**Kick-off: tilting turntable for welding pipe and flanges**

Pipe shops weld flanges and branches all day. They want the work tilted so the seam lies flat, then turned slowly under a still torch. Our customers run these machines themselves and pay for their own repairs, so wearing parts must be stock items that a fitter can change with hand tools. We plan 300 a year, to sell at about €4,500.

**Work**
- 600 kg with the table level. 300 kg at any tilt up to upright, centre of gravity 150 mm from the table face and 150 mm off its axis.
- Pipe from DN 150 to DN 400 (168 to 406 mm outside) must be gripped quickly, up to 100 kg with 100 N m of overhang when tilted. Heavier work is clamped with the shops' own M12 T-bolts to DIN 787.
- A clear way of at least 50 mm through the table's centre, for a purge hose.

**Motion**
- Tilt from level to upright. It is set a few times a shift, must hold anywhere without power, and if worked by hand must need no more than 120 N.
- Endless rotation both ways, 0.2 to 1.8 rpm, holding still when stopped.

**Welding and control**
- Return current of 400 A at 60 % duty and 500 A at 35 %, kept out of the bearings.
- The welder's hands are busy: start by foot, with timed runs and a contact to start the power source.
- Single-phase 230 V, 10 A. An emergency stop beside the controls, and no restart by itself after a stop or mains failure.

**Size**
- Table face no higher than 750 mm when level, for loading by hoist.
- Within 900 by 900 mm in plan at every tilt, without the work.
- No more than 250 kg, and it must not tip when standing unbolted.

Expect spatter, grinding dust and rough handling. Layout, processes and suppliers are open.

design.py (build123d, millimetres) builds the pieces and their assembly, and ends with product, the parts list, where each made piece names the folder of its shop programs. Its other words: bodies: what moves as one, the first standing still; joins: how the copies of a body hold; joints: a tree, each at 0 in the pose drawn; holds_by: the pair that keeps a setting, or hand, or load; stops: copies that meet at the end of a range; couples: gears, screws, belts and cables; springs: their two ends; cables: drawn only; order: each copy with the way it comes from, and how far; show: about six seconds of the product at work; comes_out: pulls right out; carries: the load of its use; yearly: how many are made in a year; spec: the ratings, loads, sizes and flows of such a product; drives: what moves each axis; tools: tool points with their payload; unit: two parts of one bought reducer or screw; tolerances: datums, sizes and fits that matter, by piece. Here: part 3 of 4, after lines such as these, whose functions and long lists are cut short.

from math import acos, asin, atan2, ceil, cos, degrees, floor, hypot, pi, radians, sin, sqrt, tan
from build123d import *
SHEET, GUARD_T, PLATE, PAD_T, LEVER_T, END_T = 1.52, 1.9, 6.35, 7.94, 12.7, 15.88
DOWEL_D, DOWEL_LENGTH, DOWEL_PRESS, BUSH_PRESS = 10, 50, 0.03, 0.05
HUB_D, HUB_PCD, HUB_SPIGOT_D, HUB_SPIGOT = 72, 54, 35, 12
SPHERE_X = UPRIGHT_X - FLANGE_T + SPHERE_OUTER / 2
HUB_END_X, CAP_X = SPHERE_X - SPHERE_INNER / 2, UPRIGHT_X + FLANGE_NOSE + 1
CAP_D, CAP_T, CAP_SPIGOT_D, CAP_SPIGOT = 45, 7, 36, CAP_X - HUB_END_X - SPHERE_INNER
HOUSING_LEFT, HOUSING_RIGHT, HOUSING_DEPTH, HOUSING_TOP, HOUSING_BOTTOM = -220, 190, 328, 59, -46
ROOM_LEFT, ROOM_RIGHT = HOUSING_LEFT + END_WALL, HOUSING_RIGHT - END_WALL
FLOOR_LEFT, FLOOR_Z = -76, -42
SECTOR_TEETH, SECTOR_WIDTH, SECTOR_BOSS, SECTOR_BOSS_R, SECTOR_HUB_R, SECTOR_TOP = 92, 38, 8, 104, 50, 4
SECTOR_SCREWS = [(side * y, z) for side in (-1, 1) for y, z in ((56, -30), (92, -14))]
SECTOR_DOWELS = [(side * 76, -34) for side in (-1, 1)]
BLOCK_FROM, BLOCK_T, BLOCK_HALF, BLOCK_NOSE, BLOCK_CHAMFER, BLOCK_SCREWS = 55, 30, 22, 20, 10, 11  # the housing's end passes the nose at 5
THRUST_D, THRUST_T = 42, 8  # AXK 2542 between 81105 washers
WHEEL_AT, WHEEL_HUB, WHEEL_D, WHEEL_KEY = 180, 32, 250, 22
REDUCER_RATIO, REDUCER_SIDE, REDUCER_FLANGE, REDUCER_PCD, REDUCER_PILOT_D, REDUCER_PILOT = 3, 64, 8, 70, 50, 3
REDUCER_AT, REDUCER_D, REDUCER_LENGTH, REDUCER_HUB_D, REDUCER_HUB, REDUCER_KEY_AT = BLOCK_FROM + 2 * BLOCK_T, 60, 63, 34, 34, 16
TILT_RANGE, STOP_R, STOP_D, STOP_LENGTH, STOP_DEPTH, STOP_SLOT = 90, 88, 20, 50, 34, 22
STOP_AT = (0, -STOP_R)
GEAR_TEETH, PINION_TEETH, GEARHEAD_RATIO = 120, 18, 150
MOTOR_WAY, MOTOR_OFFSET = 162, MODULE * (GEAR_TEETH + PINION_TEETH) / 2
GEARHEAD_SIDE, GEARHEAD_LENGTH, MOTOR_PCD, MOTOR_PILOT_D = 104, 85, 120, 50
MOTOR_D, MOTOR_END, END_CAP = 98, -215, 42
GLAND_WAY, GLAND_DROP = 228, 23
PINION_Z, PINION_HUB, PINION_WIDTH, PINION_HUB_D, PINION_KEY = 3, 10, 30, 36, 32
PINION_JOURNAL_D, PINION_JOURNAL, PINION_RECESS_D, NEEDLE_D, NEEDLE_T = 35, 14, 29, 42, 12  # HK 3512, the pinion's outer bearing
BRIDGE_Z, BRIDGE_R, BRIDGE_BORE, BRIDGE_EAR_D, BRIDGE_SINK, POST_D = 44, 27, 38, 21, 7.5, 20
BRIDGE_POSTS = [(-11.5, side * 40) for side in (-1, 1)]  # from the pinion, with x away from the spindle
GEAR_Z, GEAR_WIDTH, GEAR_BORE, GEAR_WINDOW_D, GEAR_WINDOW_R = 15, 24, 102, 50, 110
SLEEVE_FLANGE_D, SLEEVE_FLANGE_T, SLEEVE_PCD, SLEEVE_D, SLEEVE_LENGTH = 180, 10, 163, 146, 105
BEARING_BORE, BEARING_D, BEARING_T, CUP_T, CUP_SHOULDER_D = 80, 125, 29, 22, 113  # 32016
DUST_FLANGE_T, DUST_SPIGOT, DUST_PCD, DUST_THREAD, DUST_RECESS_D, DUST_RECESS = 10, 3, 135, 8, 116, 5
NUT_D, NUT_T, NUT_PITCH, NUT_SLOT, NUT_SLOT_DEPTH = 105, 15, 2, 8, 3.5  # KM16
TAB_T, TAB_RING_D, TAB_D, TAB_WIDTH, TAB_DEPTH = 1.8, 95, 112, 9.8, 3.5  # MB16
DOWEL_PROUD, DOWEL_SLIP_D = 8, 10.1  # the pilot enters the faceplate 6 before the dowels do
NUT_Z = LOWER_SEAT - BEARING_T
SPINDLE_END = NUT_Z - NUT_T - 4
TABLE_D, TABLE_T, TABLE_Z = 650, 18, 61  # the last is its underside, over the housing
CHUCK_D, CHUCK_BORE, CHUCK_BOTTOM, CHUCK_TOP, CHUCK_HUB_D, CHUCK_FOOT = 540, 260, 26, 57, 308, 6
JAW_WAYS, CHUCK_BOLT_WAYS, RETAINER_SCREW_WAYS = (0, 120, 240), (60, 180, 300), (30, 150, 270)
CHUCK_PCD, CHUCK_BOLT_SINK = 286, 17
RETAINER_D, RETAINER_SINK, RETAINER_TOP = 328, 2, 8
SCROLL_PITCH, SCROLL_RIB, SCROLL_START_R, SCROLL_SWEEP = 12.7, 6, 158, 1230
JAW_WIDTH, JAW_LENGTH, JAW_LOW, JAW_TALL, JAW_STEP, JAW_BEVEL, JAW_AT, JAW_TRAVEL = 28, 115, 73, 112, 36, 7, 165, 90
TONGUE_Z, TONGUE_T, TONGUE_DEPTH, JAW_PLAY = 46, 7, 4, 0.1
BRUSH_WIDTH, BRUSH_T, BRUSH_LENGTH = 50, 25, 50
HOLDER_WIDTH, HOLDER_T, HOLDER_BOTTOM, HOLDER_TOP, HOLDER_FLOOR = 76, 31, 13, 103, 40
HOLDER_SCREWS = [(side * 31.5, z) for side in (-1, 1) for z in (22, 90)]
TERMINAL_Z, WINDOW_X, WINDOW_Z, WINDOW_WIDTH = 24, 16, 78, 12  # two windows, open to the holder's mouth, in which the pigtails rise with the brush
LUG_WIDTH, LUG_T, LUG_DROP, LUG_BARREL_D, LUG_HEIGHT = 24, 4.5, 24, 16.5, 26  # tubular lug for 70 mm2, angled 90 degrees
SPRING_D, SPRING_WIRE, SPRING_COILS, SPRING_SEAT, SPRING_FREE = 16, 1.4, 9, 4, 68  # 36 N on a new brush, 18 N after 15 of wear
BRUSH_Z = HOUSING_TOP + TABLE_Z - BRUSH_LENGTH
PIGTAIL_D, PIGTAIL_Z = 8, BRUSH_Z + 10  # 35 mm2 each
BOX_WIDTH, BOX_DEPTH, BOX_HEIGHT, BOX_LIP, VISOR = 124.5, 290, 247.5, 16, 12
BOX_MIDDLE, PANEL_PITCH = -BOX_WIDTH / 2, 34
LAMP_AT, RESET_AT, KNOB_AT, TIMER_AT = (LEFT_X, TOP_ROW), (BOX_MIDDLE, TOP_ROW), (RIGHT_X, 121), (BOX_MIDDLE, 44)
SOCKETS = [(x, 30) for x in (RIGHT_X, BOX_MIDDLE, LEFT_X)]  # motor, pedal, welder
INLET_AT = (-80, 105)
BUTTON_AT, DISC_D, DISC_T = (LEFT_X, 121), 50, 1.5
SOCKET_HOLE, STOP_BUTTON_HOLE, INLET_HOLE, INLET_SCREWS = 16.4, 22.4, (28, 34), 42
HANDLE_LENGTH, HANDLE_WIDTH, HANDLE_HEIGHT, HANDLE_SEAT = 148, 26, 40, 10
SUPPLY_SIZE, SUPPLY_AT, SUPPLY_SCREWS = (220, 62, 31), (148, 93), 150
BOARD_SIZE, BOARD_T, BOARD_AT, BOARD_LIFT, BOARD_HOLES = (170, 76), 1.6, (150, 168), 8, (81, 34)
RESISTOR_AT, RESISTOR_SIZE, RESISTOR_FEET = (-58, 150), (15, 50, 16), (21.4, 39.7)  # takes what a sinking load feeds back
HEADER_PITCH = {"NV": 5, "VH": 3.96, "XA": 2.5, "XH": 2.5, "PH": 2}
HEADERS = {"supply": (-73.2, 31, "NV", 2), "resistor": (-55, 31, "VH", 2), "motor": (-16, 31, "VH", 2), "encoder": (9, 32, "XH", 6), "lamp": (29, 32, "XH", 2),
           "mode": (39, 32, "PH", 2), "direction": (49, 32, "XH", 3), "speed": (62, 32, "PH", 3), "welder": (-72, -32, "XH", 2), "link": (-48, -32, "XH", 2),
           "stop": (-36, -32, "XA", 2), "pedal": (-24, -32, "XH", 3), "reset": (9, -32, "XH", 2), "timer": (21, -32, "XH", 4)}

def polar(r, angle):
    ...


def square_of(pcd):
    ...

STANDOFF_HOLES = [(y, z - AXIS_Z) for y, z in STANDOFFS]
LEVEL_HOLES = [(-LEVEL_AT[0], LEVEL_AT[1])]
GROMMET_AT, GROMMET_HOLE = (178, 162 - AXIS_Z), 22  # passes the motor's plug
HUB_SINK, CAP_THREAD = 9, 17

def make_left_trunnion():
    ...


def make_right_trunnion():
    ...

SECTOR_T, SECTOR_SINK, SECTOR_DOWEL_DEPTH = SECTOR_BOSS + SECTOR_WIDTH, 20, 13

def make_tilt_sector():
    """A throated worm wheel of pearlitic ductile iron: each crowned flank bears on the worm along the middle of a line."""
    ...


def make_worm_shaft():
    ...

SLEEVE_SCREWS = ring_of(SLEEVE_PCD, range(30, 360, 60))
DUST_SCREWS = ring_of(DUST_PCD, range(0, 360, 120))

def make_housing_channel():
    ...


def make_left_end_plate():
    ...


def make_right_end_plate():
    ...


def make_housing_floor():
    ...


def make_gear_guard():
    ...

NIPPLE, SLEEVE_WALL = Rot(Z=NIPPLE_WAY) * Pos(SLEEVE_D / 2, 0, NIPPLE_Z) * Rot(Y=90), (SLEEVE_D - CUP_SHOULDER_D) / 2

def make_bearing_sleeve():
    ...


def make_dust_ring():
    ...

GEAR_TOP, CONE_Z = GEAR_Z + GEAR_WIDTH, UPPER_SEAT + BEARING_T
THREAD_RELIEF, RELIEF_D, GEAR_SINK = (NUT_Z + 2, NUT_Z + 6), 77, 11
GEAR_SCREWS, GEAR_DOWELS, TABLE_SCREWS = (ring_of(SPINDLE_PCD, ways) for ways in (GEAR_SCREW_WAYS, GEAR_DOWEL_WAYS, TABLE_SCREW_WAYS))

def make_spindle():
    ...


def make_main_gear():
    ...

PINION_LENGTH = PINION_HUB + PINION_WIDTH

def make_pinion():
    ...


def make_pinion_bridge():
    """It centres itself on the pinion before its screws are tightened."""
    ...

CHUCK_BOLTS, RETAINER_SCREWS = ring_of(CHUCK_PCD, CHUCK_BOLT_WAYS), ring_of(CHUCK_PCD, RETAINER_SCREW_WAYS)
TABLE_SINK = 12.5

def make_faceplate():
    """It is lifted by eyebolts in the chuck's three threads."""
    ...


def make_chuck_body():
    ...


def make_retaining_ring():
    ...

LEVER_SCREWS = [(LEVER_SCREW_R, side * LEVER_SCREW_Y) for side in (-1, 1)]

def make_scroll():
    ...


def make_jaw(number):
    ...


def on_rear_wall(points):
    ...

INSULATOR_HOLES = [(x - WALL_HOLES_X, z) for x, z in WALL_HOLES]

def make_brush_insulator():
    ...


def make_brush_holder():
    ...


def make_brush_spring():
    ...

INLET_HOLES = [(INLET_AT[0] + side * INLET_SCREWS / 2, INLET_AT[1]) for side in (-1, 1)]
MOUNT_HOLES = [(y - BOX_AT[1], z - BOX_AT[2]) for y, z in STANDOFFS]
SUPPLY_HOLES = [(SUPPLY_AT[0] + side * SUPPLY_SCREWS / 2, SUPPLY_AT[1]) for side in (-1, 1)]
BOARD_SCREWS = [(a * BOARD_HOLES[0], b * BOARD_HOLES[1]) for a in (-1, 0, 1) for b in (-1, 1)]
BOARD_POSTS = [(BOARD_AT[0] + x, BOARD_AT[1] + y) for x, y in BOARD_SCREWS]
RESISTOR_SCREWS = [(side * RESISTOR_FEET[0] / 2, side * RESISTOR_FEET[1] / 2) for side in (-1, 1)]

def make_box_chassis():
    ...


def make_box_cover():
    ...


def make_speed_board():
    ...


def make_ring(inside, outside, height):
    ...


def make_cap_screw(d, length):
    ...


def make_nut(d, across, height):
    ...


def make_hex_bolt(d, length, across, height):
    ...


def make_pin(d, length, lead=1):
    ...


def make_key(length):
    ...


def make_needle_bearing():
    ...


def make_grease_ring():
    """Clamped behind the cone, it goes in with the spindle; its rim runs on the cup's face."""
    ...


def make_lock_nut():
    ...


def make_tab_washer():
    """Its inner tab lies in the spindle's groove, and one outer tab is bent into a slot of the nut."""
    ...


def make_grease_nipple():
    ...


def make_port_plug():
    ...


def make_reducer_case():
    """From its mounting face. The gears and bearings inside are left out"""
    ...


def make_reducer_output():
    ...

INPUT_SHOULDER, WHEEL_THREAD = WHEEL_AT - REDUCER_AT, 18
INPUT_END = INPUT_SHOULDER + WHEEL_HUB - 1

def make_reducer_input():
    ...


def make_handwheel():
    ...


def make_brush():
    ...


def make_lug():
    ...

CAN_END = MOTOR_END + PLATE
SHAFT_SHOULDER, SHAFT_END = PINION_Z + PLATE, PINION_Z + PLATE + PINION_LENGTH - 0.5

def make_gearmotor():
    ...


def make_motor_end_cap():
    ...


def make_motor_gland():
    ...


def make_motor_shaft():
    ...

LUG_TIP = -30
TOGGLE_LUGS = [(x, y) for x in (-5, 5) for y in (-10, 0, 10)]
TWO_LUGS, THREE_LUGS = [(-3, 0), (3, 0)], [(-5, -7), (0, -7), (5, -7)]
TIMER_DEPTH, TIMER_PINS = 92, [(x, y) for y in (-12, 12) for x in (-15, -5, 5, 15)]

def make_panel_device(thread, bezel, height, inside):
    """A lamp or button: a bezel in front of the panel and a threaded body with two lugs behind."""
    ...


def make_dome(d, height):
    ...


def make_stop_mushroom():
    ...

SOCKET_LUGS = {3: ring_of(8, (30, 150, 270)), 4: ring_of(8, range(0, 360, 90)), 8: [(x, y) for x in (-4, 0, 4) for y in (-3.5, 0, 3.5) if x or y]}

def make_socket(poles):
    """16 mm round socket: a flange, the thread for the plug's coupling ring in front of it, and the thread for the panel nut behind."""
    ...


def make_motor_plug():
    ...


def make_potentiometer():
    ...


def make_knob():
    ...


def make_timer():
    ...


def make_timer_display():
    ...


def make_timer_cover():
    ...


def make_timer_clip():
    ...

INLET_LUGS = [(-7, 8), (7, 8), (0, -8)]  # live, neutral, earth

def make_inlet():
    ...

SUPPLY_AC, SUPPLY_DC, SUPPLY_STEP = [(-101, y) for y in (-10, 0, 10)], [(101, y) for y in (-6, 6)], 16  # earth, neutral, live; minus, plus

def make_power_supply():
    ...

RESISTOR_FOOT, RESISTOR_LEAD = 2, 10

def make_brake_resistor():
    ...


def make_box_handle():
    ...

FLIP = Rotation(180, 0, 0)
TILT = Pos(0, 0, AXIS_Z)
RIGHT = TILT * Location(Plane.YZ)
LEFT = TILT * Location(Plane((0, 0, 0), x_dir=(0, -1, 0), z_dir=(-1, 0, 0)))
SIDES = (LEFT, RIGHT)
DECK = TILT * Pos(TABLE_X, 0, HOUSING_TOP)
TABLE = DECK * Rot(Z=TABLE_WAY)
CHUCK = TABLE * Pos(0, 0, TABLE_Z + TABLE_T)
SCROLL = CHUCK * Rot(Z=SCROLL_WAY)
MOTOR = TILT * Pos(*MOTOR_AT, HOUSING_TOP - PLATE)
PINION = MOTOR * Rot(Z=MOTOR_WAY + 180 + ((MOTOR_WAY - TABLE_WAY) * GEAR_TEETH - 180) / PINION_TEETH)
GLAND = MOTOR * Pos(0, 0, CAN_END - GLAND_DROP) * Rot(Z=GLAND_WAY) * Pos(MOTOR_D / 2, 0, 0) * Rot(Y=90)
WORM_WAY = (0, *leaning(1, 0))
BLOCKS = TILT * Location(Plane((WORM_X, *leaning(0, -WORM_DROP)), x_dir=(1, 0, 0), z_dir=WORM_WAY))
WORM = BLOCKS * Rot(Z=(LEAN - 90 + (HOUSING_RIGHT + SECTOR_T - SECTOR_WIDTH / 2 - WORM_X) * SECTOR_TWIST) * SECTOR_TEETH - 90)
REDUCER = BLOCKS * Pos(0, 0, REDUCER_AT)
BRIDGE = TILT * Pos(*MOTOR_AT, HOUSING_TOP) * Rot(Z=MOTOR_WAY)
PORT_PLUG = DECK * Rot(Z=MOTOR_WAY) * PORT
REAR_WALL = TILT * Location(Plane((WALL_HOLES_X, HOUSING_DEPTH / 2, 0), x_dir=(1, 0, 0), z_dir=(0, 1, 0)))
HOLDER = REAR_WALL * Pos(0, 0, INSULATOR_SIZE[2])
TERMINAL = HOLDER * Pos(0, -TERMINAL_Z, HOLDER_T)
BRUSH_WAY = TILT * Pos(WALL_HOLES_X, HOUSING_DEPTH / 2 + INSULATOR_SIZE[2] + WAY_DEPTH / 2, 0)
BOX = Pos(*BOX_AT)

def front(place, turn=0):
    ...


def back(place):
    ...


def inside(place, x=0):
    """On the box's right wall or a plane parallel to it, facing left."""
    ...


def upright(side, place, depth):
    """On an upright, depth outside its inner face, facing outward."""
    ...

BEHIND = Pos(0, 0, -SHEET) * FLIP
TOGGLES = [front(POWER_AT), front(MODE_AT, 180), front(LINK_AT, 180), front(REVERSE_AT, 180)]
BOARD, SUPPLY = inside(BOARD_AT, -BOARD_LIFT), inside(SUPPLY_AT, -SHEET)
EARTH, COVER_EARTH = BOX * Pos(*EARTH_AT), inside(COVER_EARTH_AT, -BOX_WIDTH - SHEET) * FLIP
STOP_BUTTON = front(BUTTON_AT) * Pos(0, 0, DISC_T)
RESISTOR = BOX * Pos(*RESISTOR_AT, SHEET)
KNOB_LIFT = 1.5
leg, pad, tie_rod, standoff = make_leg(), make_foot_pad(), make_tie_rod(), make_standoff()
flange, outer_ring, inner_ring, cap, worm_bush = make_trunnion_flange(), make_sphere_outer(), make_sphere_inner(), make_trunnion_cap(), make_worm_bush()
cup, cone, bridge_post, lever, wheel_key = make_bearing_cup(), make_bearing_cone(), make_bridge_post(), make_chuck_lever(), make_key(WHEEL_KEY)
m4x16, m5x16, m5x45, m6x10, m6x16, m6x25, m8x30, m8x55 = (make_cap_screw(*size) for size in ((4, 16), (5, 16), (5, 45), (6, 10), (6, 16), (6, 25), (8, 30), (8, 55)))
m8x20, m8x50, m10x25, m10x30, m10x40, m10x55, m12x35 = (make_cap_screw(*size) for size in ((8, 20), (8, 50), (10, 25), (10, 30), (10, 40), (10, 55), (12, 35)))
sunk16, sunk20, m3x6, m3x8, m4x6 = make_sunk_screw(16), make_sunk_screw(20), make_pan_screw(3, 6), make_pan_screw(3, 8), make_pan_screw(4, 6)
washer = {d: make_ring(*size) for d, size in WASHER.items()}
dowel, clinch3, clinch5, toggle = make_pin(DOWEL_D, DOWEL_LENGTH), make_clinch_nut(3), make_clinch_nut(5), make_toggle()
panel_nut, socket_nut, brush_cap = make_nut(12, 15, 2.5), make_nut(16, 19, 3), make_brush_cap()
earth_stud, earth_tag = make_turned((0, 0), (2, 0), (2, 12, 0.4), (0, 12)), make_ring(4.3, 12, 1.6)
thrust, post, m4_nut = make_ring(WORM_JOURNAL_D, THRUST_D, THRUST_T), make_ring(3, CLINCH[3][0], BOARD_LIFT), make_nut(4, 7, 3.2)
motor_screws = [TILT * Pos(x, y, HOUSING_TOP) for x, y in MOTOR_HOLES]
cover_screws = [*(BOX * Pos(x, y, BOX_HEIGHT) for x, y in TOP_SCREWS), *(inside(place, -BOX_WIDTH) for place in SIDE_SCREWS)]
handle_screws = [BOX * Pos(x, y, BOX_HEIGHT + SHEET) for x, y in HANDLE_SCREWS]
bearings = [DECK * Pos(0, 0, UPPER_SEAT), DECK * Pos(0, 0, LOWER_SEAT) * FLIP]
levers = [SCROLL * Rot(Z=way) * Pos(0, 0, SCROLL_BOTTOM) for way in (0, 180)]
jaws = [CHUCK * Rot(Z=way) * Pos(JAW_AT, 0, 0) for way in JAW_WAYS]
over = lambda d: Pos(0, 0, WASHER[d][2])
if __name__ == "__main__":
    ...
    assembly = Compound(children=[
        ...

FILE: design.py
        *[BLOCKS * Pos(0, 0, z) * thrust for z in (-BLOCK_FROM, BLOCK_FROM - THRUST_T)],  # Thrust bearing
        WORM * make_worm_shaft(),  # Worm shaft-1
        WORM * Pos(0, 0, REDUCER_AT + REDUCER_KEY_AT) * wheel_key,  # Worm key-1
        REDUCER * make_reducer_case(),  # Reducer case-1
        *[REDUCER * Pos(x, y, REDUCER_FLANGE) * m5x16 for x, y in square_of(REDUCER_PCD)],  # Reducer screw
        WORM * Pos(0, 0, REDUCER_AT) * make_reducer_output(),  # Reducer output-1
        WORM * Pos(0, 0, REDUCER_AT) * make_reducer_input(),  # Reducer input-1
        WORM * Pos(0, 0, WHEEL_AT + WHEEL_HUB / 2) * wheel_key,  # Handwheel key-1
        WORM * Pos(0, 0, WHEEL_AT) * make_handwheel(),  # Handwheel-1
        WORM * Pos(0, 0, WHEEL_AT + WHEEL_HUB) * make_ring(8.4, 28, 3),  # Handwheel washer-1
        WORM * Pos(0, 0, WHEEL_AT + WHEEL_HUB + 3) * make_cap_screw(8, 16),  # Handwheel screw-1

        TILT * make_housing_channel(),  # Housing channel-1
        LEFT * Pos(0, 0, -ROOM_LEFT) * make_left_end_plate(),  # Left end plate-1
        LEFT * Pos(*LEVEL_HOLES[0], -HOUSING_LEFT) * make_cap_screw(8, 12),  # Level screw-1
        RIGHT * Pos(0, 0, ROOM_RIGHT) * make_right_end_plate(),  # Right end plate-1
        TILT * Pos(0, 0, FLOOR_Z) * make_housing_floor(),  # Housing floor-1
        DECK * Rot(Z=MOTOR_WAY) * make_gear_guard(),  # Gear guard-1
        PORT_PLUG * make_port_plug(),  # Port plug-1
        LEFT * Pos(0, 0, -HOUSING_LEFT) * make_left_trunnion(),  # Left trunnion-1
        RIGHT * Pos(0, 0, HOUSING_RIGHT) * make_right_trunnion(),  # Right trunnion-1
        *[LEFT * Pos(x, y, HUB_END_X - HUB_SINK) * m8x20 for x, y in square_of(HUB_PCD)],  # Left hub screw
        *[RIGHT * Pos(x, y, HUB_END_X - HUB_SINK) * m8x50 for x, y in square_of(HUB_PCD)],  # Right hub screw
        *[side * Pos(0, 0, SPHERE_X) * inner_ring for side in SIDES],  # Trunnion inner ring
        *[side * Pos(0, 0, CAP_X) * cap for side in SIDES],  # Trunnion cap
        *[side * Pos(0, 0, CAP_X + CAP_T) * m8x30 for side in SIDES],  # Trunnion cap screw
        RIGHT * Pos(0, 0, HOUSING_RIGHT) * make_tilt_sector(),  # Tilt sector-1
        *[RIGHT * Pos(y, z, HOUSING_RIGHT + SECTOR_T - SECTOR_SINK) * m10x40 for y, z in SECTOR_SCREWS],  # Sector screw
        *[RIGHT * Pos(y, z, HOUSING_RIGHT - SECTOR_DOWEL_DEPTH) * dowel for y, z in SECTOR_DOWELS],  # Sector dowel
        RIGHT * Pos(*STOP_AT, HOUSING_RIGHT + SECTOR_T - STOP_DEPTH) * make_pin(STOP_D, STOP_LENGTH, 1.5),  # Stop pin-1
        DECK * make_bearing_sleeve(),  # Bearing sleeve-1
        *[DECK * Pos(x, y, SLEEVE_FLANGE_T - 0.18) * sunk16 for x, y in SLEEVE_SCREWS],  # Sleeve screw
        *[place * cup for place in bearings],  # Bearing cup
        DECK * NIPPLE * make_grease_nipple(),  # Grease nipple-1
        DECK * Pos(0, 0, -SLEEVE_LENGTH) * make_dust_ring(),  # Dust ring-1
        *[DECK * Pos(x, y, -SLEEVE_LENGTH - DUST_FLANGE_T) * FLIP * m4x16 for x, y in DUST_SCREWS],  # Dust ring screw
        MOTOR * make_gearmotor(),  # Gearmotor-1
        MOTOR * Pos(0, 0, CAN_END) * make_motor_end_cap(),  # Motor end cap-1

        *[MOTOR * Pos(side * (MOTOR_D / 2 + 4), 0, CAN_END - 16) * Rot(Y=side * 90) * brush_cap for side in (-1, 1)],  # Motor brush cap
        GLAND * make_motor_gland(),  # Motor gland-1
        *[place * washer[8] for place in motor_screws],  # Motor washer
        *[place * over(8) * m8x20 for place in motor_screws],  # Motor screw
        PINION * make_motor_shaft(),  # Motor shaft-1
        PINION * Pos(0, 0, SHAFT_SHOULDER + PINION_LENGTH / 2) * make_key(PINION_KEY),  # Pinion key-1
        PINION * Pos(0, 0, SHAFT_SHOULDER) * make_pinion(),  # Pinion-1
        PINION * Pos(0, 0, SHAFT_SHOULDER + PINION_LENGTH) * make_ring(6.4, 28, 3),  # Pinion washer-1
        PINION * Pos(0, 0, SHAFT_SHOULDER + PINION_LENGTH + 3) * m6x16,  # Pinion screw-1
        *[BRIDGE * Pos(*place) * bridge_post for place in BRIDGE_POSTS],  # Bridge post
        BRIDGE * Pos(0, 0, BRIDGE_Z) * make_pinion_bridge(),  # Pinion bridge-1
        BRIDGE * Pos(0, 0, BRIDGE_Z + LEVER_T - NEEDLE_T) * make_needle_bearing(),  # Pinion bearing-1
        *[BRIDGE * Pos(*place, BRIDGE_Z + LEVER_T - BRIDGE_SINK) * m8x55 for place in BRIDGE_POSTS],  # Bridge screw
        REAR_WALL * make_brush_insulator(),  # Brush insulator-1
        *[HOLDER * Pos(*place) * washer[6] for place in on_rear_wall(INSULATOR_HOLES)],  # Insulator washer
        *[HOLDER * Pos(*place) * over(6) * m6x25 for place in on_rear_wall(INSULATOR_HOLES)],  # Insulator screw
        HOLDER * make_brush_holder(),  # Brush holder-1
        *[HOLDER * Pos(*place, HOLDER_T) * washer[5] for place in on_rear_wall(HOLDER_SCREWS)],  # Holder washer
        *[HOLDER * Pos(*place, HOLDER_T) * over(5) * m5x45 for place in on_rear_wall(HOLDER_SCREWS)],  # Holder screw
        BRUSH_WAY * Pos(0, 0, HOLDER_FLOOR - SPRING_SEAT) * make_brush_spring(),  # Brush spring-1
        BRUSH_WAY * Pos(0, 0, BRUSH_Z) * make_brush(),  # Brush-1
        TERMINAL * make_lug(),  # Brush lug-1
        TERMINAL * Pos(0, 0, LUG_T) * make_hex_bolt(10, 20, 16, 6.4),  # Terminal bolt-1

        TABLE * make_spindle(),  # Spindle-1
        *[place * cone for place in bearings],  # Bearing cone
        TABLE * Pos(0, 0, CONE_Z) * make_grease_ring(),  # Grease ring-1
        TABLE * Pos(0, 0, NUT_Z) * FLIP * make_tab_washer(),  # Tab washer-1
        TABLE * Pos(0, 0, NUT_Z - TAB_T) * FLIP * make_lock_nut(),  # Lock nut-1
        TABLE * Pos(0, 0, GEAR_Z) * make_main_gear(),  # Main gear-1
        *[TABLE * Pos(x, y, TABLE_Z - GEAR_SINK) * m10x30 for x, y in GEAR_SCREWS],  # Gear screw
        *[TABLE * Pos(x, y, TABLE_Z + DOWEL_PROUD - DOWEL_LENGTH) * dowel for x, y in GEAR_DOWELS],  # Gear pin
        TABLE * Pos(0, 0, TABLE_Z) * make_faceplate(),  # Faceplate-1
        *[CHUCK * Pos(x, y, -TABLE_SINK) * m10x25 for x, y in TABLE_SCREWS],  # Faceplate screw
        CHUCK * make_chuck_body(),  # Chuck body-1
        CHUCK * make_retaining_ring(),  # Retaining ring-1
        *[CHUCK * Pos(x, y, 0.18 - RETAINER_SINK) * FLIP * sunk16 for x, y in RETAINER_SCREWS],  # Retaining screw
        *[CHUCK * Pos(x, y, CHUCK_TOP - CHUCK_BOLT_SINK) * m10x55 for x, y in CHUCK_BOLTS],  # Chuck bolt
        SCROLL * make_scroll(),  # Scroll-1
        *[place * lever for place in levers],  # Chuck lever
        *[place * Pos(x, y, 0.18) * FLIP * sunk20 for place in levers for x, y in LEVER_SCREWS],  # Lever screw
        jaws[0] * make_jaw(1),  # First jaw-1
        jaws[1] * make_jaw(2),  # Second jaw-1
        jaws[2] * make_jaw(3),  # Third jaw-1

        *[upright(-1, place, PLATE) * standoff for place in STANDOFF_HOLES],  # Standoff
        *[upright(-1, place, 0) * FLIP * m6x16 for place in STANDOFF_HOLES],  # Standoff screw
        BOX * make_box_chassis(),  # Box chassis-1
        *[inside(place, -SHEET) * m6x10 for place in MOUNT_HOLES],  # Box screw
        BOX * make_box_cover(),  # Box cover-1
        *[place * BEHIND * clinch3 for place in cover_screws + [back(place) for place in INLET_HOLES]],  # Clinch nut
        *[place * Pos(0, 0, SHEET) * m3x6 for place in cover_screws],  # Cover screw
        BOX * Pos(BOX_MIDDLE, BOX_DEPTH / 2, BOX_HEIGHT + SHEET) * make_box_handle(),  # Box handle-1
        *[place * BEHIND * clinch5 for place in handle_screws],  # Handle nut
        *[place * Pos(0, 0, HANDLE_SEAT) * m5x16 for place in handle_screws],  # Handle screw
        *[place * toggle for place in TOGGLES],  # Toggle switch
        *[place * panel_nut for place in TOGGLES + [front(LAMP_AT) * BEHIND, front(RESET_AT) * BEHIND]],  # Panel nut
        front(LAMP_AT) * make_panel_device(12, 15, 2.5, 12.5),  # Lamp-1
        front(LAMP_AT) * Pos(0, 0, 1) * make_dome(12.5, 7),  # Lamp lens-1
        front(RESET_AT) * make_panel_device(12, 18, 4, 12),  # Reset button-1
        front(RESET_AT) * Pos(0, 0, 1) * make_dome(12, 7),  # Reset cap-1
        front(KNOB_AT) * make_potentiometer(),  # Potentiometer-1
        front(KNOB_AT) * make_nut(9, 12, 2.5),  # Potentiometer nut-1
        front(KNOB_AT) * Pos(0, 0, -11.95) * make_pin(6, 11.95 + KNOB_LIFT + 14, 0.5),  # Potentiometer shaft-1
        front(KNOB_AT) * Pos(0, 0, KNOB_LIFT) * make_knob(),  # Knob-1
        front(KNOB_AT) * Pos(0, 0, KNOB_LIFT + 16) * make_dome(18, 1.5),  # Knob cap-1
        front(TIMER_AT) * make_timer(),  # Timer-1
        front(TIMER_AT) * Pos(0, 12, 9) * make_timer_display(),  # Timer display-1
        front(TIMER_AT) * make_timer_cover(),  # Timer cover-1
        front(TIMER_AT) * Pos(0, 0, -SHEET) * make_timer_clip(),  # Timer clip-1
        back(INLET_AT) * make_inlet(),  # Mains inlet-1
        *[back(place) * Pos(0, 0, 3) * m3x8 for place in INLET_HOLES],  # Inlet screw
        back(SOCKETS[0]) * make_socket(8),  # Motor socket-1
        back(SOCKETS[1]) * make_socket(3),  # Pedal socket-1
        back(SOCKETS[2]) * make_socket(4),  # Welder socket-1
        *[back(place) * BEHIND * socket_nut for place in SOCKETS],  # Socket nut
        back(SOCKETS[0]) * make_motor_plug(),  # Motor plug-1
        front(BUTTON_AT) * make_ring(STOP_BUTTON_HOLE, DISC_D, DISC_T),  # Stop disc-1
        STOP_BUTTON * make_panel_device(22, 30, 10, 18),  # Stop button-1
        STOP_BUTTON * Pos(0, 0, 1) * make_stop_mushroom(),  # Stop mushroom-1
        front(BUTTON_AT) * BEHIND * make_nut(22, 27, 5),  # Stop button nut-1
        SUPPLY * make_power_supply(),  # Power supply-1
        *[inside(place) * FLIP * m4x6 for place in SUPPLY_HOLES],  # Supply screw
        RESISTOR * make_brake_resistor(),  # Brake resistor-1
        *[RESISTOR * Pos(*place) * BEHIND * clinch3 for place in RESISTOR_SCREWS],  # Resistor nut
        *[RESISTOR * Pos(*place, RESISTOR_FOOT) * m3x6 for place in RESISTOR_SCREWS],  # Resistor screw
        *[inside(place) * post for place in BOARD_POSTS],  # Board post
        BOARD * make_speed_board(),  # Speed board-1
        *[BOARD * Pos(x, y, BOARD_T) * m3x6 for x, y in BOARD_SCREWS],  # Board screw
        *[place * earth_stud for place in (EARTH, COVER_EARTH)],  # Earth stud
        *[place * Pos(0, 0, SHEET) * earth_tag for place in (EARTH, COVER_EARTH)],  # Earth tag
        *[place * Pos(0, 0, SHEET + 1.6) * m4_nut for place in (EARTH, COVER_EARTH)],  # Earth nut
    ])

BLUE, GREEN, BLACK = "#0a72bd paint", "#0a9a6c paint", "blackened steel"


def made(folder, material, finish):
    return {"folder": folder, "material": material, "finish": finish}


def bought(name, finish, material=None, grams=None, threads=None):
    entry = {"bought": name, "finish": finish, "material": material, "grams": grams, "threads": threads}
    return {key: value for key, value in entry.items() if value}


def thread(male, d, pitch, start, end, at=(0, 0)):
    return {"male": male, "d": d, "pitch": pitch, "from": [*at, start], "to": [*at, end]}


def names(piece, last, first=1):
    return [f"{piece}-{k}" for k in range(first, last + 1)]


def one(*pieces):
    return [f"{piece}-1" for piece in pieces]


def point(place, *at):
    return list((place * Pos(*at)).position) if at else list(place.position)


def way(place, *direction):
    return list(Vector(point(place, *direction)) - place.position)


def put(copies, direction, travel):
    return {"put": [copies] if isinstance(copies, str) else copies, "from": list(direction), "travel": travel}


def first(copy):
    return {"put": [copy]}


def group(name, *steps):
    return {"group": name, "steps": list(steps)}


ABOVE, BELOW, FROM_LEFT, FROM_RIGHT, FROM_FRONT, FROM_REAR = (0, 0, 1), (0, 0, -1), (-1, 0, 0), (1, 0, 0), (0, -1, 0), (0, 1, 0)
WORM_FRONT_WAY = [-v for v in WORM_WAY]


def header(name, pin):
    """A pin of the speed board, as a place that faces out of the board."""
    x, y, series, _ = HEADERS[name]
    return BOARD * Pos(x + (pin - 1) * HEADER_PITCH[series], y, BOARD_T)


def lug(place, at, depth=-LUG_TIP):
    """The tip of a panel part's lug, as a place that faces into the box."""
    return place * Pos(*at, -depth) * FLIP


def wire(d, colour, start, end, *between):
    """A wire in the control box from terminal to terminal, through places in the box with their directions."""
    through = [["frame", point(start, 0, 0, 0), way(start, 0, 0, 1)], *(["frame", point(BOX, *at), list(along)] for at, along in between),
               ["frame", point(end, 0, 0, 0), way(end, 0, 0, -1)]]
    return {"d": d, "finish": f"{colour} plastic", "through": through}


def signal(colour, name, pin, end, lane):
    """A control wire from a header out to its lane, along the box, and on to a lug."""
    start = header(name, pin)
    (_, y0, z0), (x1, y1, z1) = (place.position - BOX.position for place in (start, end))
    onward = 1 if y1 > y0 else -1
    return wire(1.6, colour, start, end, ((lane, y0 + onward * 14, z0), (0, onward, 0)), ((x1, y1 - onward * 9, z1), (0, onward, 0)))


def pigtail(side):
    """From the brush's outer face through a window of the holder, and in a half circle down into the lug."""
    root = point(BRUSH_WAY, side * WINDOW_X, BRUSH_T / 2, PIGTAIL_Z)
    start, end = Vector(side * WINDOW_X, TERMINAL_Z - PIGTAIL_Z, LUG_HEIGHT), Vector(side * PIGTAIL_D / 2, LUG_DROP, LUG_HEIGHT)
    loop = Edge.make_tangent_arc(start, (0, 0, 1), end)
    bend = [["housing", point(TERMINAL, *(loop @ (k / 4))), way(TERMINAL, *(loop % (k / 4)))] for k in range(5)]
    return {"d": PIGTAIL_D, "finish": "copper", "through": [["housing", root, list(FROM_REAR)], *bend]}


POWER, MODE, LINK, REVERSE = TOGGLES
INLET, TIMER = back(INLET_AT), front(TIMER_AT)
MOTOR_SOCKET, PEDAL_SOCKET, WELDER_SOCKET = (back(place) for place in SOCKETS)
EARTH_IN, NEUTRAL_IN, LIVE_IN, MINUS, PLUS = (SUPPLY * Pos(*at, SUPPLY_STEP) for at in SUPPLY_AC + SUPPLY_DC)
TIMER_PIN = {pin: lug(TIMER, at, TIMER_DEPTH) for pin, at in enumerate(TIMER_PINS, 1)}
GROMMET = upright(-1, GROMMET_AT, 0)
GEARMOTOR = "DC planetary gear motor 48 V 250 W, 1800 rpm geared 150:1, 130 N m, 104 frame, with spring-applied brake 1.2 N m and encoder"
REDUCER_NAME = "planetary reducer 3:1, 55 N m, 64 flange, keyed 22 input shaft and hollow output"
SPHERE_NAME = "spherical plain bearing GE 30 UK-2RS, 30 x 47 x 22, PTFE-lined"
RESISTOR_ENDS = [RESISTOR * Pos(0, side * (RESISTOR_SIZE[1] / 2 + RESISTOR_LEAD), RESISTOR_SIZE[2] / 2) * Rot(X=-side * 90) for side in (-1, 1)]
MOTOR_LUGS, PEDAL_LUGS, WELDER_LUGS = (SOCKET_LUGS[poles] for poles in (8, 3, 4))
POTENTIOMETER = "potentiometer 10 k, 24 mm, M9 bush, knurled shaft"
TIMER_NAME = "timer DH48S, 24 to 240 V AC/DC, 3 W, 5 A contact"
TILT_RATIO = REDUCER_RATIO * SECTOR_TEETH
SCROLL_TURN = 360 * JAW_TRAVEL / SCROLL_PITCH
JAWS = ("First jaw", "Second jaw", "Third jaw")

product = {
    "name": "Tilting welding positioner with three-jaw chuck, 600 kg",
    "yearly": 300,
    "pieces": {
        "Leg": made("leg", "mild steel S235", BLUE),
        "Foot pad": made("foot_pad", "mild steel S235", BLUE),
        "Left upright": made("left_upright", "mild steel S235", BLUE),
        "Right upright": made("right_upright", "mild steel S235", BLUE),
        "Tie rod": made("tie_rod", "stainless steel 303", "stainless steel"),
        "Standoff": made("standoff", "stainless steel 303", "stainless steel"),
        "Stop plate": made("stop_plate", "mild steel S235", BLUE),
        "Backing plate": made("backing_plate", "structural steel S355", BLUE),
        "Trunnion flange": made("trunnion_flange", "steel C45", BLACK),
        "Left trunnion": made("left_trunnion", "steel C45", BLACK),
        "Right trunnion": made("right_trunnion", "steel C45", BLACK),
        "Trunnion cap": made("trunnion_cap", "steel C45", BLUE),
        "Tilt sector": made("tilt_sector", "ductile iron", BLACK),
        "Worm shaft": made("worm_shaft", "alloy steel 42CrMo4", BLACK),
        "Worm block": made("worm_block", "steel C45", BLACK),
        "Reducer block": made("reducer_block", "steel C45", BLACK),
        "Housing channel": made("housing_channel", "mild steel S235", BLUE),
        "Left end plate": made("left_end_plate", "mild steel S235", BLUE),
        "Right end plate": made("right_end_plate", "mild steel S235", BLUE),
        "Housing floor": made("housing_floor", "mild steel S235", BLUE),
        "Gear guard": made("gear_guard", "steel DC01", BLUE),
        "Bearing sleeve": made("bearing_sleeve", "structural steel S355", BLACK),
        "Dust ring": made("dust_ring", "aluminium 6061-T6", "aluminium"),
        "Spindle": made("spindle", "steel C45", BLACK) | {"threads": [thread(True, BEARING_BORE, NUT_PITCH, SPINDLE_END, THREAD_RELIEF[0])]},
        "Main gear": made("main_gear", "alloy steel 42CrMo4", "steel"),
        "Pinion": made("pinion", "case-hardening steel 16MnCr5", "steel"),
        "Pinion bridge": made("pinion_bridge", "structural steel S355", BLACK),
        "Bridge post": made("bridge_post", "steel C45", BLACK),
        "Faceplate": made("faceplate", "mild steel S235", "#b08a2e zinc steel"),  # yellow passivated
        "Chuck body": made("chuck_body", "cast iron", GREEN),
        "Retaining ring": made("retaining_ring", "steel C45", BLACK),
        "Scroll": made("scroll", "alloy steel 42CrMo4", "steel"),
        "Chuck lever": made("chuck_lever", "mild steel S235", BLACK),
        **{jaw: made(jaw.lower().replace(" ", "_"), "alloy steel 42CrMo4", BLACK) for jaw in JAWS},
        "Brush insulator": made("brush_insulator", "phenolic laminate", "#d9a820 plastic"),
        "Brush holder": made("brush_holder", "brass C360", "brass"),
        "Brush spring": made("brush_spring", "stainless steel 304", "stainless steel"),
        "Box chassis": made("box_chassis", "steel DC01", BLUE),
        "Box cover": made("box_cover", "steel DC01", BLUE),
        "Speed board": made("speed_board", "FR4", "green plastic"),

        **{piece: bought(size, BLACK) for size, pieces in {
            "ISO4762 M4x16": ["Dust ring screw"], "ISO4762 M5x16": ["Handle screw", "Reducer screw"], "ISO4762 M5x45": ["Holder screw"], "ISO4762 M6x10": ["Box screw"],
            "ISO4762 M6x16": ["Pinion screw", "Standoff screw"], "ISO4762 M6x25": ["Insulator screw"], "ISO4762 M8x16": ["Handwheel screw"],
            "ISO4762 M8x20": ["Flange screw", "Left hub screw", "Motor screw"], "ISO4762 M8x25": ["Pointer screw"], "ISO4762 M8x30": ["Trunnion cap screw"],
            "ISO4762 M8x50": ["Right hub screw"], "ISO4762 M8x55": ["Bridge screw"],
            "ISO4762 M10x25": ["Tie rod screw", "Faceplate screw"], "ISO4762 M10x30": ["Gear screw"], "ISO4762 M10x40": ["Sector screw"],
            "ISO4762 M10x55": ["Chuck bolt"], "ISO4762 M12x35": ["Block screw"],
            "ISO10642 M6x16": ["Sleeve screw", "Retaining screw"], "ISO10642 M6x20": ["Lever screw"]}.items() for piece in pieces},
        **{piece: bought(size, "zinc steel") for size, pieces in {
            "ISO7089 M5": ["Holder washer"], "ISO7089 M6": ["Insulator washer"], "ISO7089 M8": ["Flange washer", "Motor washer", "Pointer washer"],
            "ISO4762 M8x12": ["Level screw"], "ISO7089 M10": ["Tie rod washer"],
            "ISO4032 M4": ["Earth nut"], "ISO4017 M10x20": ["Terminal bolt"], "ISO2338 10x50": ["Sector dowel", "Gear pin"],
            "ISO7045 M3x6": ["Board screw", "Cover screw", "Resistor screw"], "ISO7045 M3x8": ["Inlet screw"], "ISO7045 M4x6": ["Supply screw"],
            "CLINCH M3": ["Clinch nut", "Resistor nut"], "CLINCH M5": ["Handle nut"], "STANDOFF M3x8": ["Board post"], "STUD M4x12": ["Earth stud"]}.items() for piece in pieces},
        "Stop pin": bought("hardened dowel pin ISO 8734, 20 x 50", "steel", "steel"),
        "Trunnion outer ring": bought(SPHERE_NAME, "steel", "steel", 80),
        "Trunnion inner ring": bought(SPHERE_NAME, "steel", "steel", 80),
        "Worm bush": bought("oil-impregnated sintered bronze bush, 25 x 32 x 30", "brass", "sintered bronze"),
        "Reducer case": bought(REDUCER_NAME, BLACK, "steel", 750),
        "Reducer output": bought(REDUCER_NAME, "steel", "steel", 200),
        "Reducer input": bought(REDUCER_NAME, "steel", "steel", 200, [thread(False, 8, 1.25, INPUT_END, INPUT_END - WHEEL_THREAD)]),
        "Pinion bearing": bought("drawn cup needle bearing HK 3512, 35 x 42 x 12", "steel", "steel", 27),
        "Thrust bearing": bought("needle thrust bearing AXK 2542 with washers GS and WS 81105", "steel", "steel", 49),
        "Bearing cup": bought("tapered roller bearing 32016, 80 x 125 x 29", "steel", "steel", 430),
        "Bearing cone": bought("tapered roller bearing 32016, 80 x 125 x 29", "steel", "steel", 840),
        "Grease ring": bought("Nilos sealing ring 32016 AV", "zinc steel", "steel", 35),
        "Grease nipple": bought("grease nipple DIN 71412 A, M6", "zinc steel", "steel", 3, [thread(True, 6, 1, 0, -5.5)]),
        "Port plug": bought("rubber blanking plug 22, for 2 mm sheet", "black rubber", "rubber NBR"),
        "Tab washer": bought("bearing lock washer MB16", "steel", "steel", 46),
        "Lock nut": bought("bearing lock nut KM16, M80 x 2", "steel", "steel", 400, [thread(False, BEARING_BORE, NUT_PITCH, 0, NUT_T)]),
        **{key: bought("parallel key DIN 6885 A 6 x 6 x 22", "steel", "steel") for key in ("Handwheel key", "Worm key")},
        "Pinion key": bought("parallel key DIN 6885 A 6 x 6 x 32", "steel", "steel"),
        "Handwheel washer": bought("shaft end washer 8.4 x 28 x 3", BLACK, "steel"),
        "Pinion washer": bought("shaft end washer 6.4 x 28 x 3", BLACK, "steel"),
        "Handwheel": bought("spoked handwheel DIN 950 with fixed handle, 250 mm, bore 22 with keyway", "chrome", "cast iron", 2900),
        "Grommet": bought("slit rubber grommet 8 x 22, for 6 mm plate", "black rubber", "rubber"),
        "Gearmotor": bought(GEARMOTOR, "#3a3d42 paint", "steel", 8000, [thread(False, 8, 1.25, 0, -18, at) for at in square_of(MOTOR_PCD)]),
        "Motor end cap": bought(GEARMOTOR, "#cfcab8 paint", "aluminium", 450, [
            {"male": False, "d": 12, "pitch": 1.5, "from": [*polar(MOTOR_D / 2, GLAND_WAY), -GLAND_DROP], "to": [*polar(MOTOR_D / 2 - 10, GLAND_WAY), -GLAND_DROP]}]),
        "Motor brush cap": bought(GEARMOTOR, "black plastic", "bakelite", 5),
        "Motor shaft": bought(GEARMOTOR, "steel", "steel", 280, [thread(False, 6, 1, SHAFT_END, SHAFT_END - 18)]),
        "Motor gland": bought("brass cable gland M12 x 1.5", "chrome", "brass", 14, [thread(True, 12, 1.5, 0, -7)]),
        "Brush": bought("copper-graphite earth brush 50 x 25 x 50 with two 35 mm2 pigtails, 160 long", "copper", "copper graphite", 330),
        "Brush lug": bought("copper cable lug 70 mm2, M10, angled 90 degrees", "copper", "copper", 45),
        "Box handle": bought("bridge handle 148 mm, holes 120", "#2b2b2d plastic", "PA6-GF30", 55),
        "Toggle switch": bought("toggle switch DPDT, centre off, 15 A 250 V AC, 10 A 48 V DC, M12 bush", "chrome", "brass", 28, [thread(True, 12, 0.75, -SHEET, 9)]),
        "Panel nut": bought("panel nut M12 x 0.75", "chrome", "brass", 2, [thread(False, 12, 0.75, 0, 2.5)]),
        "Lamp": bought("red LED pilot lamp 48 V 0.3 W, 12 mm", "#8c1410 plastic", "PC", 5, [thread(True, 12, 0.75, 0, -23)]),
        "Lamp lens": bought("red LED pilot lamp 48 V 0.3 W, 12 mm", "#ff2012 plastic", "PC", 1),
        "Reset button": bought("push button 12 mm, 1 A", "black plastic", "PA6", 5, [thread(True, 12, 0.75, 0, -23)]),
        "Reset cap": bought("push button 12 mm, 1 A", "#12884a plastic", "PA6", 1),
        "Potentiometer": bought(POTENTIOMETER, "zinc steel", "steel", 18, [thread(True, 9, 0.75, -SHEET, 6)]),
        "Potentiometer shaft": bought(POTENTIOMETER, "aluminium", "aluminium", 2),
        "Potentiometer nut": bought("panel nut M9 x 0.75", "zinc steel", "steel", 1, [thread(False, 9, 0.75, 0, 2.5)]),
        "Knob": bought("fluted push-on knob 32 mm for a knurled 6 mm shaft", "black plastic", "ABS", 10),
        "Knob cap": bought("fluted push-on knob 32 mm for a knurled 6 mm shaft", "aluminium", "aluminium", 1),
        "Timer": bought(TIMER_NAME, "#d8c7a0 plastic", "ABS V0", 150),
        "Timer display": bought(TIMER_NAME, "#3c4148 plastic", "PC", 2),
        "Timer cover": bought(TIMER_NAME, "clear", "PC", 8),
        "Timer clip": bought("panel clip Y92F-30 for 48 mm timers", "black plastic", "PA6", 8),
        "Mains inlet": bought("IEC C14 inlet 250 V with 4 A fuse and filter", "black plastic", "PA6-GF30 V0", 45),
        "Motor socket": bought("keyed panel socket M16, 8 poles, 5 A", "chrome", "zinc", 12, [thread(True, 16, 1, 0, -23), thread(True, 16, 1, 1.5, 8)]),
        "Pedal socket": bought("keyed panel socket GX16, 3 poles, 7 A", "chrome", "zinc", 12, [thread(True, 16, 1, 0, -23)]),
        "Welder socket": bought("keyed panel socket GX16, 4 poles, 5 A", "chrome", "zinc", 12, [thread(True, 16, 1, 0, -23)]),
        "Socket nut": bought("panel nut M16 x 1", "chrome", "brass", 3, [thread(False, 16, 1, 0, 3)]),
        "Motor plug": bought("keyed cable plug M16, 8 poles, 5 A, with coupling ring and cable clamp", "chrome", "zinc", 18, [thread(False, 16, 1, 2, 8)]),
        "Stop button": bought("latching emergency stop button 22 mm, 250 V 10 A", "yellow plastic", "PA6", 30, [thread(True, 22, 1, 0, -23)]),
        "Stop mushroom": bought("latching emergency stop button 22 mm, 250 V 10 A", "red plastic", "PA6", 12),
        "Stop button nut": bought("panel nut M22 x 1", "black plastic", "PA6", 2, [thread(False, 22, 1, 0, 5)]),
        "Stop disc": bought("yellow disc 50 mm for 22 mm emergency stop buttons", "yellow plastic", "ABS", 3),
        "Power supply": bought("enclosed power supply 230 V to 48 V 7.3 A 350 W, fanless", "aluminium", "aluminium", 680,
                               [thread(False, 4, 0.7, 0, 8, (side * SUPPLY_SCREWS / 2, 0)) for side in (-1, 1)]),
        "Brake resistor": bought("aluminium-housed resistor 33 ohm 50 W", "#c9a646 paint", "aluminium", 32),
        "Earth tag": bought("ring terminal M4", "tin", "copper", 1),
    },
    "bodies": {
        "frame": ["Leg-1"],
        "worm": one("Worm shaft", "Worm key", "Reducer output"),
        "handwheel": one("Reducer input", "Handwheel key", "Handwheel", "Handwheel washer", "Handwheel screw"),
        "housing": [*one("Housing channel", "Left end plate", "Right end plate", "Housing floor", "Gear guard", "Left trunnion", "Right trunnion", "Tilt sector", "Stop pin",
                         "Bearing sleeve", "Grease nipple", "Port plug", "Pinion bridge", "Pinion bearing", "Dust ring", "Gearmotor", "Motor end cap", "Motor gland",
                         "Brush insulator", "Brush holder", "Brush spring", "Brush", "Brush lug", "Terminal bolt", "Level screw"),
                    *(copy for piece, count in (("Left hub screw", 4), ("Right hub screw", 4), ("Trunnion cap", 2), ("Trunnion cap screw", 2), ("Sector screw", 4),
                                                ("Sector dowel", 2), ("Sleeve screw", 6), ("Dust ring screw", 3), ("Bearing cup", 2), ("Motor brush cap", 2), ("Motor washer", 4),
                                                ("Motor screw", 4), ("Insulator washer", 4), ("Insulator screw", 4), ("Holder washer", 4), ("Holder screw", 4),
                                                ("Trunnion inner ring", 2), ("Bridge post", 2), ("Bridge screw", 2))
                      for copy in names(piece, count))],
        "pinion": one("Motor shaft", "Pinion key", "Pinion", "Pinion washer", "Pinion screw"),
        "table": [*one("Spindle", "Main gear", "Faceplate", "Chuck body", "Retaining ring", "Grease ring", "Tab washer", "Lock nut"), *names("Bearing cone", 2), *names("Gear screw", 4),
                  *names("Gear pin", 2), *names("Faceplate screw", 6), *names("Retaining screw", 3), *names("Chuck bolt", 3)],
        "scroll": ["Scroll-1", *names("Chuck lever", 2), *names("Lever screw", 4)],
        **{jaw.lower(): one(jaw) for jaw in JAWS},
        "knob": one("Potentiometer shaft", "Knob", "Knob cap"),
    },
    # Block screws are grade 12.9. Those of the pinion, handwheel, trunnion caps, gear, bridge, sector and levers go in with thread locker.
    "joins": [
        # MIG fillet welds, painted afterwards
        *([f"Foot pad-{k}", f"Leg-{1 + (k > 3)}", "weld"] for k in range(1, 7)),
        ["Left upright-1", "Leg-1", "weld"], ["Right upright-1", "Leg-2", "weld"],
        *([copy, "Right upright-1", "weld"] for copy in one("Stop plate", "Backing plate")),
        *([copy, "Housing channel-1", "weld"] for copy in one("Left end plate", "Right end plate", "Housing floor", "Gear guard")),
        ["Housing floor-1", "Right end plate-1", "weld"],
        *([f"Trunnion outer ring-{k}", f"Trunnion flange-{k}", "press"] for k in (1, 2)),
        ["Worm bush-1", "Worm block-1", "press"], ["Worm bush-2", "Reducer block-1", "press"], ["Pinion bearing-1", "Pinion bridge-1", "press"],
        *([copy, "Bearing sleeve-1", "press"] for copy in names("Bearing cup", 2)),
        ["Bearing cone-1", "Spindle-1", "press"], ["Stop pin-1", "Tilt sector-1", "press"],
        *([copy, "Right end plate-1", "press"] for copy in names("Sector dowel", 2)),
        *([copy, seat, "press"] for copy in names("Gear pin", 2) for seat in one("Spindle", "Main gear")),
        # Self-clinching: the sheet flows into their undercuts, which are left out
        *([copy, "Box chassis-1", "press"] for copy in [*names("Clinch nut", 8), *names("Resistor nut", 2), *names("Board post", 6), "Earth stud-1"]),
        *([copy, "Box cover-1", "press"] for copy in [*names("Handle nut", 2), "Earth stud-2"]),
        # The knob's splines are drawn as they sit, without their oversize
        ["Knob-1", "Potentiometer shaft-1", "press"], ["Timer clip-1", "Timer-1", "clamp"],
    ],
    # The gear is screwed to its spindle, and one reamer goes through both for the two pins; they stay a marked pair.
    "tolerances": {"together": [["Spindle", "Main gear"]]},

    "joints": [
        {"name": "handwheel", "type": "hinge", "on": "frame", "moves": "handwheel", "at": point(BLOCKS), "axis": WORM_FRONT_WAY, "range": [0, TILT_RANGE * TILT_RATIO],
         "holds_by": ["Worm shaft-1", "Tilt sector-1"]},
        {"name": "worm", "type": "hinge", "on": "frame", "moves": "worm", "at": point(BLOCKS), "axis": WORM_FRONT_WAY},
        {"name": "tilt", "type": "hinge", "on": "frame", "moves": "housing", "at": point(TILT), "axis": [1, 0, 0], "range": [0, TILT_RANGE]},
        {"name": "rotation", "type": "hinge", "on": "housing", "moves": "table", "at": point(DECK), "axis": [0, 0, 1]},
        {"name": "pinion", "type": "hinge", "on": "housing", "moves": "pinion", "at": point(MOTOR), "axis": [0, 0, 1]},
        # The range is the jaws' working stroke; the scroll has no stop, and beyond it lets them out of its spiral
        {"name": "scroll", "type": "hinge", "on": "table", "moves": "scroll", "at": point(CHUCK), "axis": [0, 0, 1], "range": [0, SCROLL_TURN]},
        *({"name": jaw.lower(), "type": "slide", "on": "table", "moves": jaw.lower(), "at": point(CHUCK * Rot(Z=angle), JAW_AT, 0, TONGUE_Z),
           "axis": way(CHUCK * Rot(Z=angle), -1, 0, 0), "range": [0, JAW_TRAVEL], "comes_out": True} for jaw, angle in zip(JAWS, JAW_WAYS)),
        {"name": "speed knob", "type": "hinge", "on": "frame", "moves": "knob", "at": point(front(KNOB_AT)), "axis": [0, 1, 0], "range": [-140, 140],
         "holds_by": ["Potentiometer shaft-1", "Potentiometer-1"]},
    ],
    "stops": [{"joint": "tilt", "at": angle, "between": ["Stop pin-1", "Stop plate-1"]} for angle in (0, TILT_RANGE)],
    "couples": [
        {"follows": "worm", "drive": "handwheel", "ratio": 1 / REDUCER_RATIO, "between": ["Reducer output-1", "Reducer input-1"], "unit": True},
        {"follows": "tilt", "drive": "worm", "ratio": 1 / SECTOR_TEETH, "between": ["Tilt sector-1", "Worm shaft-1"]},
        {"follows": "pinion", "drive": "rotation", "ratio": -GEAR_TEETH / PINION_TEETH, "between": ["Pinion-1", "Main gear-1"]},
        *({"follows": jaw.lower(), "drive": "scroll", "ratio": SCROLL_PITCH / 360, "between": [f"{jaw}-1", "Scroll-1"]} for jaw in JAWS),
    ],
    # At the board's limit of 4.8 A the motor gives 1.05 N m, the gearhead (150:1, 75%) 118 of its rated 130, and the table (120:18, 96%) 755; 500 N m take 3.2 A.
    # The brake is on whenever the table isn't driven, and holds 1200 N m there. The bridge takes three fifths of the tooth force, and leaves the gearhead 1.3 kN at rated torque.
    "drives": [{"joint": "rotation", "by": ["Gearmotor-1", "Motor shaft-1"], "rated": 500, "peak": 750, "brake": True,
                "speed": 1800 * 6 * PINION_TEETH / (GEARHEAD_RATIO * GEAR_TEETH)}],
    # 600 kg with the table flat, 300 kg with it upright. Tilted, the jaws take 100 kg with 100 N m of overhang; more is bolted to the T-slots, with the chuck off.
    "tools": [{"on": "Faceplate-1", "at": point(CHUCK), "payload_kg": 600}],
    "carries": [{"on": ["Faceplate-1"], "newtons": 5900}],
    "springs": [{"copy": "Brush spring-1", "from": ["housing", point(BRUSH_WAY, 0, 0, HOLDER_FLOOR - SPRING_SEAT)], "to": ["housing", point(BRUSH_WAY, 0, 0, BRUSH_Z + SPRING_SEAT)]}],
    # Mains, 230 V 2 A: fused inlet, power toggle in both cores, power supply. Earth: from the inlet to a stud in the chassis, and on to the supply and to a stud in the cover.
    # 48 V 7.3 A: power supply to the "supply" header of the speed board, where 5 A guards the motor's bridge and 1 A the controls. 12 V and 5 V, 50 mA: made on the board.
    # Stop chain, 48 V: stop button, pedal socket (a second stop button on the pedal's hood, at the welder's place), reset button, coil of the run relay, which then holds itself.
    # Dropped, that relay parts the motor from the bridge and takes the supply from brake, timer and welder relay. After a stop or a mains failure only the reset button pulls it
    # again, and nothing moves until the pedal is then pressed anew.
    # The pedal is a bought hooded foot switch with a latching stop button and a GX16 plug; like the mains cord it is plugged in on site
    # Motor, limited to 4.8 A: four-quadrant bridge, run relay, "motor" header, motor socket, plug and the eight-core motor cable. Two seconds at the limit stop it and set the brake.
    # Brake, 48 V 0.15 A, and encoder, 5 V: "encoder" header and the same cable. The encoder holds the knob's speed uphill and downhill; above 52 V the brake resistor takes the surplus.
    # Mode toggle: the table turns while the pedal is held, or from one press until the time is up or the next press. Direction toggle: an input; its middle stops the table, braked.
    # Timer pins: 7 and 2 supply, fed for each cycle; 8 and 5 the contact that opens when the time is up.
    # Linkage toggle: lets the welder relay follow the table; its dry contact goes to the welder socket.
    # Welding current, 400 A at 60 % duty and 500 A at 35 %: faceplate, brush, two pigtails, and their lug, on which the terminal bolt clamps the return lead's.
    # The pigtails' loops let the brush rise as it wears. The holder is insulated from the housing, so the bearings carry none.
    # The wires end in JST plugs at the board and in a plug-on socket at the timer; they are drawn to the pins
    "cables": [
        {"d": 7, "finish": "black rubber", "through": [
            ["housing", point(GLAND, 0, 0, -14), way(GLAND, 0, 0, 1)], ["housing", point(GLAND, 0, 0, 18), way(GLAND, 0, 0, 1)],
            ["housing", [-232, -45, 330], [-0.3, -0.3, -0.9]], ["frame", [-222, 20, 276], [0.25, 0.9, -0.35]], ["frame", [-166, 165, 205], [0.1, 0.6, -0.8]],
            ["frame", point(GROMMET, 0, 0, -25), way(GROMMET, 0, 0, 1)], ["frame", point(GROMMET, 0, 0, 15), way(GROMMET, 0, 0, 1)],
            ["frame", [-346, 232, 215], [-0.1, 0.3, 0.95]], ["frame", point(MOTOR_SOCKET, 0, 0, 39), way(MOTOR_SOCKET, 0, 0, -1)]]},
        *(pigtail(side) for side in (-1, 1)),
        wire(2.4, "brown", lug(INLET, INLET_LUGS[0]), lug(POWER, TOGGLE_LUGS[1]), ((-82, 200, 186), (0, -0.8, 0.6)), ((-60, 80, 226), (0.4, -0.9, 0))),
        wire(2.4, "blue", lug(INLET, INLET_LUGS[1]), lug(POWER, TOGGLE_LUGS[4]), ((-95, 200, 190), (0, -0.8, 0.6)), ((-58, 86, 234), (0.4, -0.9, 0))),
        wire(2.4, "brown", lug(POWER, TOGGLE_LUGS[0]), LIVE_IN, ((-74, 80, 200), (-0.3, 0.9, -0.3)), ((-64, 222, 116), (0.5, 0.8, -0.3))),
        wire(2.4, "blue", lug(POWER, TOGGLE_LUGS[3]), NEUTRAL_IN, ((-72, 86, 196), (-0.3, 0.9, -0.3)), ((-66, 222, 106), (0.5, 0.8, -0.3))),
        wire(2.4, "yellow", lug(INLET, INLET_LUGS[2]), EARTH * Pos(0, 6, SHEET + 1.3) * Rot(X=-80), ((-90, 243, 50), (0, 0, -1))),
        wire(2.4, "yellow", EARTH * Pos(6, 0, SHEET + 1.3) * Rot(Y=80), EARTH_IN, ((-60, 232, 45), (0, 0.3, 0.95))),
        wire(2.4, "yellow", EARTH * Pos(0, -6, SHEET + 1.3) * Rot(X=80), COVER_EARTH * Pos(0, -6, SHEET + 1.3) * Rot(X=80),
             ((-88, 125, 14), (0, -1, 0.2)), ((-100, 118, 52), (-0.4, 0.6, 0.6))),
        wire(3, "red", PLUS, header("supply", 1), ((-52, 70, 112), (-0.2, 0.9, 0.3)), ((-54, 180, 186), (0.2, 0.75, 0.6))),
        wire(3, "black", MINUS, header("supply", 2), ((-47, 75, 100), (0, 0.9, 0.4)), ((-50, 175, 180), (0.2, 0.75, 0.6))),
        *(wire(2.4, colour, header("motor", k + 1), lug(MOTOR_SOCKET, MOTOR_LUGS[k]), ((-58 - 4 * k, 180, 150), (0, 0.2, -1)), ((-56 - 4 * k, 215, 46), (0.3, 0.8, -0.5)))
          for k, colour in enumerate(("red", "black"))),
        *(wire(1.6, "grey", header("encoder", k + 1), lug(MOTOR_SOCKET, at), ((-68 - 2 * k, 150, 150), (0, 0.2, -1)), ((-54 - 2 * k, 222, 36), (0.4, 0.8, -0.3)))
          for k, at in enumerate(MOTOR_LUGS[2:])),
        *(wire(2.4, "white", header("resistor", k + 1), end, ((-50 - 2 * k, y, 120), (0, 0, -1)), ((RESISTOR_AT[0], y_low, 34), (0, 0, -1)))
          for k, (end, y, y_low) in enumerate(zip(RESISTOR_ENDS, (165, 204), (104, 196)))),
        *(signal("yellow", "direction", k + 1, lug(REVERSE, TOGGLE_LUGS[k]), -36 - 2 * k) for k in range(3)),
        *(signal("white", "speed", k + 1, lug(front(KNOB_AT), at), -42 - 2 * k) for k, at in enumerate(THREE_LUGS)),
        *(signal("grey", "mode", k + 1, lug(MODE, TOGGLE_LUGS[k]), -54 - 2 * k) for k in range(2)),
        *(signal("violet", "link", k + 1, lug(LINK, TOGGLE_LUGS[k]), -50 - 2 * k) for k in range(2)),
        *(signal("red", "lamp", k + 1, lug(front(LAMP_AT), at), -60 - 2 * k) for k, at in enumerate(TWO_LUGS)),
        # The stop button's lead passes under the pedal's and outside the encoder's
        *(wire(1.6, "red", header("stop", k + 1), lug(STOP_BUTTON, at), ((-44, 180 - 3 * k, 129), (-0.9, -0.2, -0.4)), ((-86 - 4 * k, 170 - 3 * k, 100), (-0.6, -0.2, -0.8)),
               ((BUTTON_AT[0] + at[0], 38, BUTTON_AT[1]), (0, -1, 0))) for k, at in enumerate(TWO_LUGS[::-1])),
        *(signal("green", "reset", k + 1, lug(front(RESET_AT), at), -64 - 2 * k) for k, at in enumerate(TWO_LUGS)),
        *(signal("orange", "pedal", k + 1, lug(PEDAL_SOCKET, at), -46 - 2 * k) for k, at in enumerate(PEDAL_LUGS)),
        *(signal("green", "welder", k + 1, lug(WELDER_SOCKET, at), -52 - 2 * k) for k, at in enumerate(WELDER_LUGS[::2])),
        *(wire(1.6, "blue", header("timer", k + 1), TIMER_PIN[pin], ((-46 - 3 * k, 120, 105), (0, 0, -1))) for k, pin in enumerate((7, 2, 8, 5))),
    ],
    # Gearmotor, reducer, lamp, buttons, potentiometer, knob and timer come whole, though their parts are listed as steps
    "order": [
        group("left frame", first("Leg-1"), put(names("Foot pad", 3), BELOW, 20), put("Left upright-1", ABOVE, 30)),
        group("right frame", first("Leg-2"), put(names("Foot pad", 6, 4), BELOW, 20), put("Right upright-1", ABOVE, 30),
              put("Stop plate-1", FROM_LEFT, 30), put("Backing plate-1", FROM_RIGHT, 30)),
        group("left bearing", first("Trunnion flange-1"), put(one("Trunnion outer ring", "Trunnion inner ring"), FROM_RIGHT, 40)),
        group("right bearing", first("Trunnion flange-2"), put(["Trunnion outer ring-2", "Trunnion inner ring-2"], FROM_LEFT, 40)),
        group("left side", first("@left frame"), put("@left bearing", FROM_RIGHT, 30), put(names("Flange washer", 4), FROM_LEFT, 20), put(names("Flange screw", 4), FROM_LEFT, 30),
              put(names("Standoff", 3), FROM_LEFT, 30), put(names("Standoff screw", 3), FROM_RIGHT, 30),
              put("Grommet-1", FROM_LEFT, 20), put("Pointer washer-1", FROM_LEFT, 30), put("Pointer screw-1", FROM_LEFT, 40)),
        group("right side", first("@right frame"), put("@right bearing", FROM_LEFT, 30), put(names("Flange washer", 8, 5), FROM_RIGHT, 20), put(names("Flange screw", 8, 5), FROM_RIGHT, 30)),
        group("gearmotor", first("Gearmotor-1"), put("Motor shaft-1", ABOVE, 60), put("Motor end cap-1", BELOW, 20), put("Motor brush cap-1", FROM_LEFT, 10),
              put("Motor brush cap-2", FROM_RIGHT, 10), put("Motor gland-1", way(GLAND, 0, 0, 1), 20), put("Pinion key-1", way(PINION, 1, 0, 0), 15)),
        # The upper cone is pressed on by its inner ring, on the bench, and is then only lowered into its cup.
        group("spindle", first("Spindle-1"), put("Main gear-1", BELOW, 180), put(names("Gear screw", 4), ABOVE, 50), put(names("Gear pin", 2), ABOVE, 60),
              put("Grease ring-1", BELOW, 140), put("Bearing cone-1", BELOW, 140)),
        group("bridge", first("Pinion bridge-1"), put("Pinion bearing-1", ABOVE, 20)),
        group("brush gear", first("Brush insulator-1"), put("Brush holder-1", FROM_REAR, 20), put(names("Holder washer", 4), FROM_REAR, 20), put(names("Holder screw", 4), FROM_REAR, 50),
              put("Brush spring-1", ABOVE, 80), put("Brush-1", ABOVE, 50), put("Brush lug-1", FROM_REAR, 20), put("Terminal bolt-1", FROM_REAR, 30)),
